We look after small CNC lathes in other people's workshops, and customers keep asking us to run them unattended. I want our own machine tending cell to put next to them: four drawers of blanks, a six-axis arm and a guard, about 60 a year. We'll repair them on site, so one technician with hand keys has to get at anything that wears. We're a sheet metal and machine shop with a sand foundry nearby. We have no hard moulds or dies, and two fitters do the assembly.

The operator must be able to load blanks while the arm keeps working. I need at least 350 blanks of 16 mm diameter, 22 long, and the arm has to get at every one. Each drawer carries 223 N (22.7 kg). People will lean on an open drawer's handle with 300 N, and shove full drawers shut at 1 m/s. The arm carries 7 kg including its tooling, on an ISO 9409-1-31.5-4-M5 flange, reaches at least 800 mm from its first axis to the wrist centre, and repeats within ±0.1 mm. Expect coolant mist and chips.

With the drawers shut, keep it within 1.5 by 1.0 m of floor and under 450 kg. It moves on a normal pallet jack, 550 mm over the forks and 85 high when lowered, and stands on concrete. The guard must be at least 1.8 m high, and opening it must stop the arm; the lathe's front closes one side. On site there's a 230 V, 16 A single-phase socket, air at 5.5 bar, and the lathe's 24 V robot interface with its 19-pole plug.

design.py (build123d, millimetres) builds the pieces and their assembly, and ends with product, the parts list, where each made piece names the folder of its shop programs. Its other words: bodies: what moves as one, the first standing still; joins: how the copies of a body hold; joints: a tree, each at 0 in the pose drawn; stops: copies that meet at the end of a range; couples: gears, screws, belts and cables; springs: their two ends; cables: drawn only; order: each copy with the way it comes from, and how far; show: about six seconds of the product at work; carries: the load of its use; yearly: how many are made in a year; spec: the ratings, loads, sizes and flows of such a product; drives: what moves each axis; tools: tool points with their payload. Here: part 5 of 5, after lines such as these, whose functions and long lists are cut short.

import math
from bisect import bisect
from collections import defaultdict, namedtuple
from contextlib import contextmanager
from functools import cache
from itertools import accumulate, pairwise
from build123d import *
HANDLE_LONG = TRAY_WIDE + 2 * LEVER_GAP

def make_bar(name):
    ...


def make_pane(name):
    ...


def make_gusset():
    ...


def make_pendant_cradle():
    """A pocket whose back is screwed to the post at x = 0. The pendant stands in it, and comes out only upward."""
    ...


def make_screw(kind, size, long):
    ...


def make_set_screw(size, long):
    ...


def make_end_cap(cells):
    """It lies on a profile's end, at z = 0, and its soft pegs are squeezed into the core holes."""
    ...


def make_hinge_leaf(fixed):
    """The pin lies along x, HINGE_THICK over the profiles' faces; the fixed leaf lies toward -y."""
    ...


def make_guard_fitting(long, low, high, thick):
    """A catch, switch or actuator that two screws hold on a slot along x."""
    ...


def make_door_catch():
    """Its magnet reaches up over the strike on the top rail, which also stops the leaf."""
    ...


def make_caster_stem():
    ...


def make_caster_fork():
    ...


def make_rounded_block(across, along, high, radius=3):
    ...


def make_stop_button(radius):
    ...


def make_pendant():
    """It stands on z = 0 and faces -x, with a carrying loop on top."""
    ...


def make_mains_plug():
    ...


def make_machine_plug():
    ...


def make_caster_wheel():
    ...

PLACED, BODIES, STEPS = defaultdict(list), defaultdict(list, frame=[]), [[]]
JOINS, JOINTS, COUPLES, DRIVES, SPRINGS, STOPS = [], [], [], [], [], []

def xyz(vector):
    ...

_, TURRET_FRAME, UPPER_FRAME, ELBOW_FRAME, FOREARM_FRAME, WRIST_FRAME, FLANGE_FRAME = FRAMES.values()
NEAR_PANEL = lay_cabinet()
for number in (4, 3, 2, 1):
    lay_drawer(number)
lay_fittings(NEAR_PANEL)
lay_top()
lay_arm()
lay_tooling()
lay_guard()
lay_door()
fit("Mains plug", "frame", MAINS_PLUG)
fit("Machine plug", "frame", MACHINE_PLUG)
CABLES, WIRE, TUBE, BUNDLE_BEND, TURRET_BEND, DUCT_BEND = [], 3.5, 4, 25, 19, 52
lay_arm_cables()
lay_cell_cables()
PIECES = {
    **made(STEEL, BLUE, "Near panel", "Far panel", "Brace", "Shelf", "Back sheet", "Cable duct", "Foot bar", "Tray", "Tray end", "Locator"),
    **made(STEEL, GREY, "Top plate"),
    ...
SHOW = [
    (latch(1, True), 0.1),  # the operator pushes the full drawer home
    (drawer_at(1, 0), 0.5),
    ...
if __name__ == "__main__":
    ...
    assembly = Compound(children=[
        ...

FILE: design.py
        *[at * make_pendant_cradle() for at in PLACED["Pendant cradle"]],  # Pendant cradle
        *[at * make_pendant() for at in PLACED["Teach pendant"]],  # Teach pendant
        *[at * make_rounded_block(104, 90, 1) for at in PLACED["Pendant screen"]],  # Pendant screen
        *[at * make_stop_button(14) for at in PLACED["Pendant stop button"]],  # Pendant stop button
        *[at * make_bar("Door stile") for at in PLACED["Door stile"]],  # Door stile
        *[at * make_end_cap(1) for at in PLACED["End cap"]],  # End cap
        *[at * make_bar("Front door rail") for at in PLACED["Front door rail"]],  # Front door rail
        *[at * make_pane("Lower front pane") for at in PLACED["Lower front pane"]],  # Lower front pane
        *[at * make_pane("Upper front pane") for at in PLACED["Upper front pane"]],  # Upper front pane
        *[at * make_bar("Corner stile") for at in PLACED["Corner stile"]],  # Corner stile
        *[at * make_gusset() for at in PLACED["Gusset"]],  # Gusset
        *[at * make_door_catch() for at in PLACED["Door catch"]],  # Door catch
        *[at * make_hinge_leaf(True) for at in PLACED["Fixed hinge leaf"]],  # Fixed hinge leaf
        *[at * make_hinge_leaf(False) for at in PLACED["Moving hinge leaf"]],  # Moving hinge leaf
        *[at * make_bar("Side door rail") for at in PLACED["Side door rail"]],  # Side door rail
        *[at * make_pane("Lower side pane") for at in PLACED["Lower side pane"]],  # Lower side pane
        *[at * make_pane("Upper side pane") for at in PLACED["Upper side pane"]],  # Upper side pane
        *[at * make_guard_fitting(70, -12, 17, 20) for at in PLACED["Switch actuator"]],  # Switch actuator
        *[at * make_bar("Caster leg") for at in PLACED["Caster leg"]],  # Caster leg
        *[at * make_caster_stem() for at in PLACED["Caster stem"]],  # Caster stem
        *[at * make_caster_fork() for at in PLACED["Caster fork"]],  # Caster fork
        *[at * make_caster_wheel() for at in PLACED["Caster wheel"]],  # Caster wheel
        *[at * make_mains_plug() for at in PLACED["Mains plug"]],  # Mains plug
        *[at * make_machine_plug() for at in PLACED["Machine plug"]],  # Machine plug
        *[at * make_screw("ISO7380", 3, 6) for at in PLACED["Button screw M3x6, thread lock"]],  # Button screw M3x6, thread lock
        *[at * make_screw("ISO7380", 4, 8) for at in PLACED["Button screw M4x8, thread lock"]],  # Button screw M4x8, thread lock
        *[at * make_screw("ISO7380", 4, 10) for at in PLACED["Button screw M4x10, thread lock"]],  # Button screw M4x10, thread lock
        *[at * make_screw("ISO7380", 4, 12) for at in PLACED["Button screw M4x12, thread lock"]],  # Button screw M4x12, thread lock
        *[at * make_screw("ISO7380", 5, 8) for at in PLACED["Button screw M5x8, thread lock"]],  # Button screw M5x8, thread lock
        *[at * make_screw("ISO7380", 5, 10) for at in PLACED["Button screw M5x10, thread lock"]],  # Button screw M5x10, thread lock
        *[at * make_screw("ISO7380", 6, 10) for at in PLACED["Button screw M6x10, thread lock"]],  # Button screw M6x10, thread lock
        *[at * make_screw("ISO7380", 6, 12) for at in PLACED["Button screw M6x12, thread lock"]],  # Button screw M6x12, thread lock
        *[at * make_screw("ISO7380", 6, 16) for at in PLACED["Button screw M6x16, thread lock"]],  # Button screw M6x16, thread lock
        *[at * make_screw("ISO7380", 6, 18) for at in PLACED["Button screw M6x18, thread lock"]],  # Button screw M6x18, thread lock
        *[at * make_screw("ISO7380", 6, 20) for at in PLACED["Button screw M6x20, thread lock"]],  # Button screw M6x20, thread lock
        *[at * make_screw("ISO7380", 6, 22) for at in PLACED["Button screw M6x22, thread lock"]],  # Button screw M6x22, thread lock
        *[at * make_screw("ISO7380", 6, 25) for at in PLACED["Button screw M6x25, thread lock"]],  # Button screw M6x25, thread lock
        *[at * make_screw("ISO7380", 6, 30) for at in PLACED["Button screw M6x30, thread lock"]],  # Button screw M6x30, thread lock
        *[at * make_screw("ISO7380", 6, 35) for at in PLACED["Button screw M6x35, thread lock"]],  # Button screw M6x35, thread lock
        *[at * make_screw("ISO7380", 6, 40) for at in PLACED["Button screw M6x40, thread lock"]],  # Button screw M6x40, thread lock
        *[at * make_screw("ISO7380", 6, 65) for at in PLACED["Button screw M6x65, thread lock"]],  # Button screw M6x65, thread lock
        *[at * make_screw("ISO7380", 10, 20) for at in PLACED["Button screw M10x20, thread lock"]],  # Button screw M10x20, thread lock
        *[at * make_screw("ISO4762", 3, 8) for at in PLACED["Cap screw M3x8, thread lock"]],  # Cap screw M3x8, thread lock
        *[at * make_screw("ISO4762", 3, 10) for at in PLACED["Cap screw M3x10, thread lock"]],  # Cap screw M3x10, thread lock
        *[at * make_screw("ISO4762", 3, 16) for at in PLACED["Cap screw M3x16, thread lock"]],  # Cap screw M3x16, thread lock
        *[at * make_screw("ISO4762", 3, 25) for at in PLACED["Cap screw M3x25, thread lock"]],  # Cap screw M3x25, thread lock
        *[at * make_screw("ISO4762", 4, 8) for at in PLACED["Cap screw M4x8, thread lock"]],  # Cap screw M4x8, thread lock
        *[at * make_screw("ISO4762", 4, 10) for at in PLACED["Cap screw M4x10, thread lock"]],  # Cap screw M4x10, thread lock
        *[at * make_screw("ISO4762", 4, 12) for at in PLACED["Cap screw M4x12, thread lock"]],  # Cap screw M4x12, thread lock
        *[at * make_screw("ISO4762", 4, 16) for at in PLACED["Cap screw M4x16, thread lock"]],  # Cap screw M4x16, thread lock
        *[at * make_screw("ISO4762", 4, 20) for at in PLACED["Cap screw M4x20, thread lock"]],  # Cap screw M4x20, thread lock
        *[at * make_screw("ISO4762", 4, 30) for at in PLACED["Cap screw M4x30, thread lock"]],  # Cap screw M4x30, thread lock
        *[at * make_screw("ISO4762", 5, 12) for at in PLACED["Cap screw M5x12, thread lock"]],  # Cap screw M5x12, thread lock
        *[at * make_screw("ISO4762", 5, 16) for at in PLACED["Cap screw M5x16, thread lock"]],  # Cap screw M5x16, thread lock
        *[at * make_screw("ISO4762", 5, 35) for at in PLACED["Cap screw M5x35, thread lock"]],  # Cap screw M5x35, thread lock
        *[at * make_screw("ISO4762", 5, 80) for at in PLACED["Cap screw M5x80, thread lock"]],  # Cap screw M5x80, thread lock
        *[at * make_screw("ISO4762", 6, 8) for at in PLACED["Cap screw M6x8"]],  # Cap screw M6x8
        *[at * make_screw("ISO4762", 6, 16) for at in PLACED["Cap screw M6x16, thread lock"]],  # Cap screw M6x16, thread lock
        *[at * make_screw("ISO4762", 6, 40) for at in PLACED["Cap screw M6x40, thread lock"]],  # Cap screw M6x40, thread lock
        *[at * make_screw("ISO4762", 8, 12) for at in PLACED["Cap screw M8x12, thread lock"]],  # Cap screw M8x12, thread lock
        *[at * make_screw("ISO4762", 8, 18) for at in PLACED["Cap screw M8x18, thread lock"]],  # Cap screw M8x18, thread lock
        *[at * make_screw("ISO4762", 10, 20) for at in PLACED["Cap screw M10x20, thread lock"]],  # Cap screw M10x20, thread lock
        *[at * make_screw("ISO4762", 10, 30) for at in PLACED["Cap screw M10x30, thread lock"]],  # Cap screw M10x30, thread lock
        *[at * make_set_screw(3, 4) for at in PLACED["Set screw M3x4, thread lock"]],  # Set screw M3x4, thread lock
        *[at * make_set_screw(4, 8) for at in PLACED["Set screw M4x8, thread lock"]],  # Set screw M4x8, thread lock
    ])

product = {
    "name": "Four-drawer machine tending cell with a six-axis arm",
    "yearly": 60,
    "pieces": PIECES,
    "bodies": dict(BODIES),
    "joins": JOINS,
    "joints": JOINTS,
    "stops": STOPS,
    "couples": COUPLES,
    "springs": SPRINGS,
    "drives": DRIVES,
    "tools": [{"on": "Tool flange-1", "at": xyz(FLANGE_FRAME.position), "payload_kg": 7}],  # the tooling is part of it
    "carries": [{"on": [f"Tray-{k}"], "newtons": 223} for k in (1, 2, 3, 4)],
    # 230 V, 10 A: mains plug, cord, the controller's breaker and fuses.
    # Earth: a wire of 4 mm2 each to the cabinet and to the arm's base, and a core in every motor's cable, which bonds that motor's link.
    # 325 V DC link, 20 A peak: six amplifiers in the controller, by the first black cable and the base's socket to one orange cable a motor
    #   (J1, J2: 2.8 A, 8.4 A peak, cores of 0.75 mm2; J3: 1.6 A, 4.8 A peak, 0.5 mm2; J4 to J6: 0.9 A, 2.7 A peak, 0.34 mm2).
    # 24 V, 5 A: six brake outputs of 0.3 A, in the orange cables; the drawer sensors, by their yellow leads, the distribution block and its trunk;
    #   the pendant, by its own cable; the gripper valves, by the second black cable, the thin black one in the arm,
    #   the tool port and the dress. The jaws' switches, which the valve block takes, are left out
    #   The lathe, by the machine plug: chuck open and shut, door and cycle start go out; spindle at rest, chuck, door and cycle done come in.
    # 5 V, 1 A: by the second black cable to the encoder board, and from there by one black cable to each encoder.
    # 3.6 V: the cell on the base's side cover, by its red lead to the board, keeps the counts while the 5 V is off; it is changed with the 5 V on.
    # Stop circuit, 24 V, two channels: controller button, pendant button, door switch and the lathe's stop contacts in series; two contacts
    #   of the safety relays stop the lathe in turn. The amplifiers brake the arm at peak torque; then the link's contactors and the brakes drop.
    # The fans are the controller's own.
    # Air, 5.5 bar: service unit, blue tube, base, arm, tool port, dress, valve block, two tubes to each gripper.
    "cables": CABLES,
    "order": STEPS[0],
    "show": [dict(zip(("move", "seconds", "steady"), moment)) for moment in SHOW],
    "spec": {
        "grams": 390000,
        "volts": 230,
        "watts": 500,  # on average
        "loads": [{"on": "Handle-7", "newtons": 300, "way": [0, 0, -1], "at": xyz((PLACED["Handle"][6] * Pos(0, 0, HANDLE_LONG / 2)).position)}],
    },
}
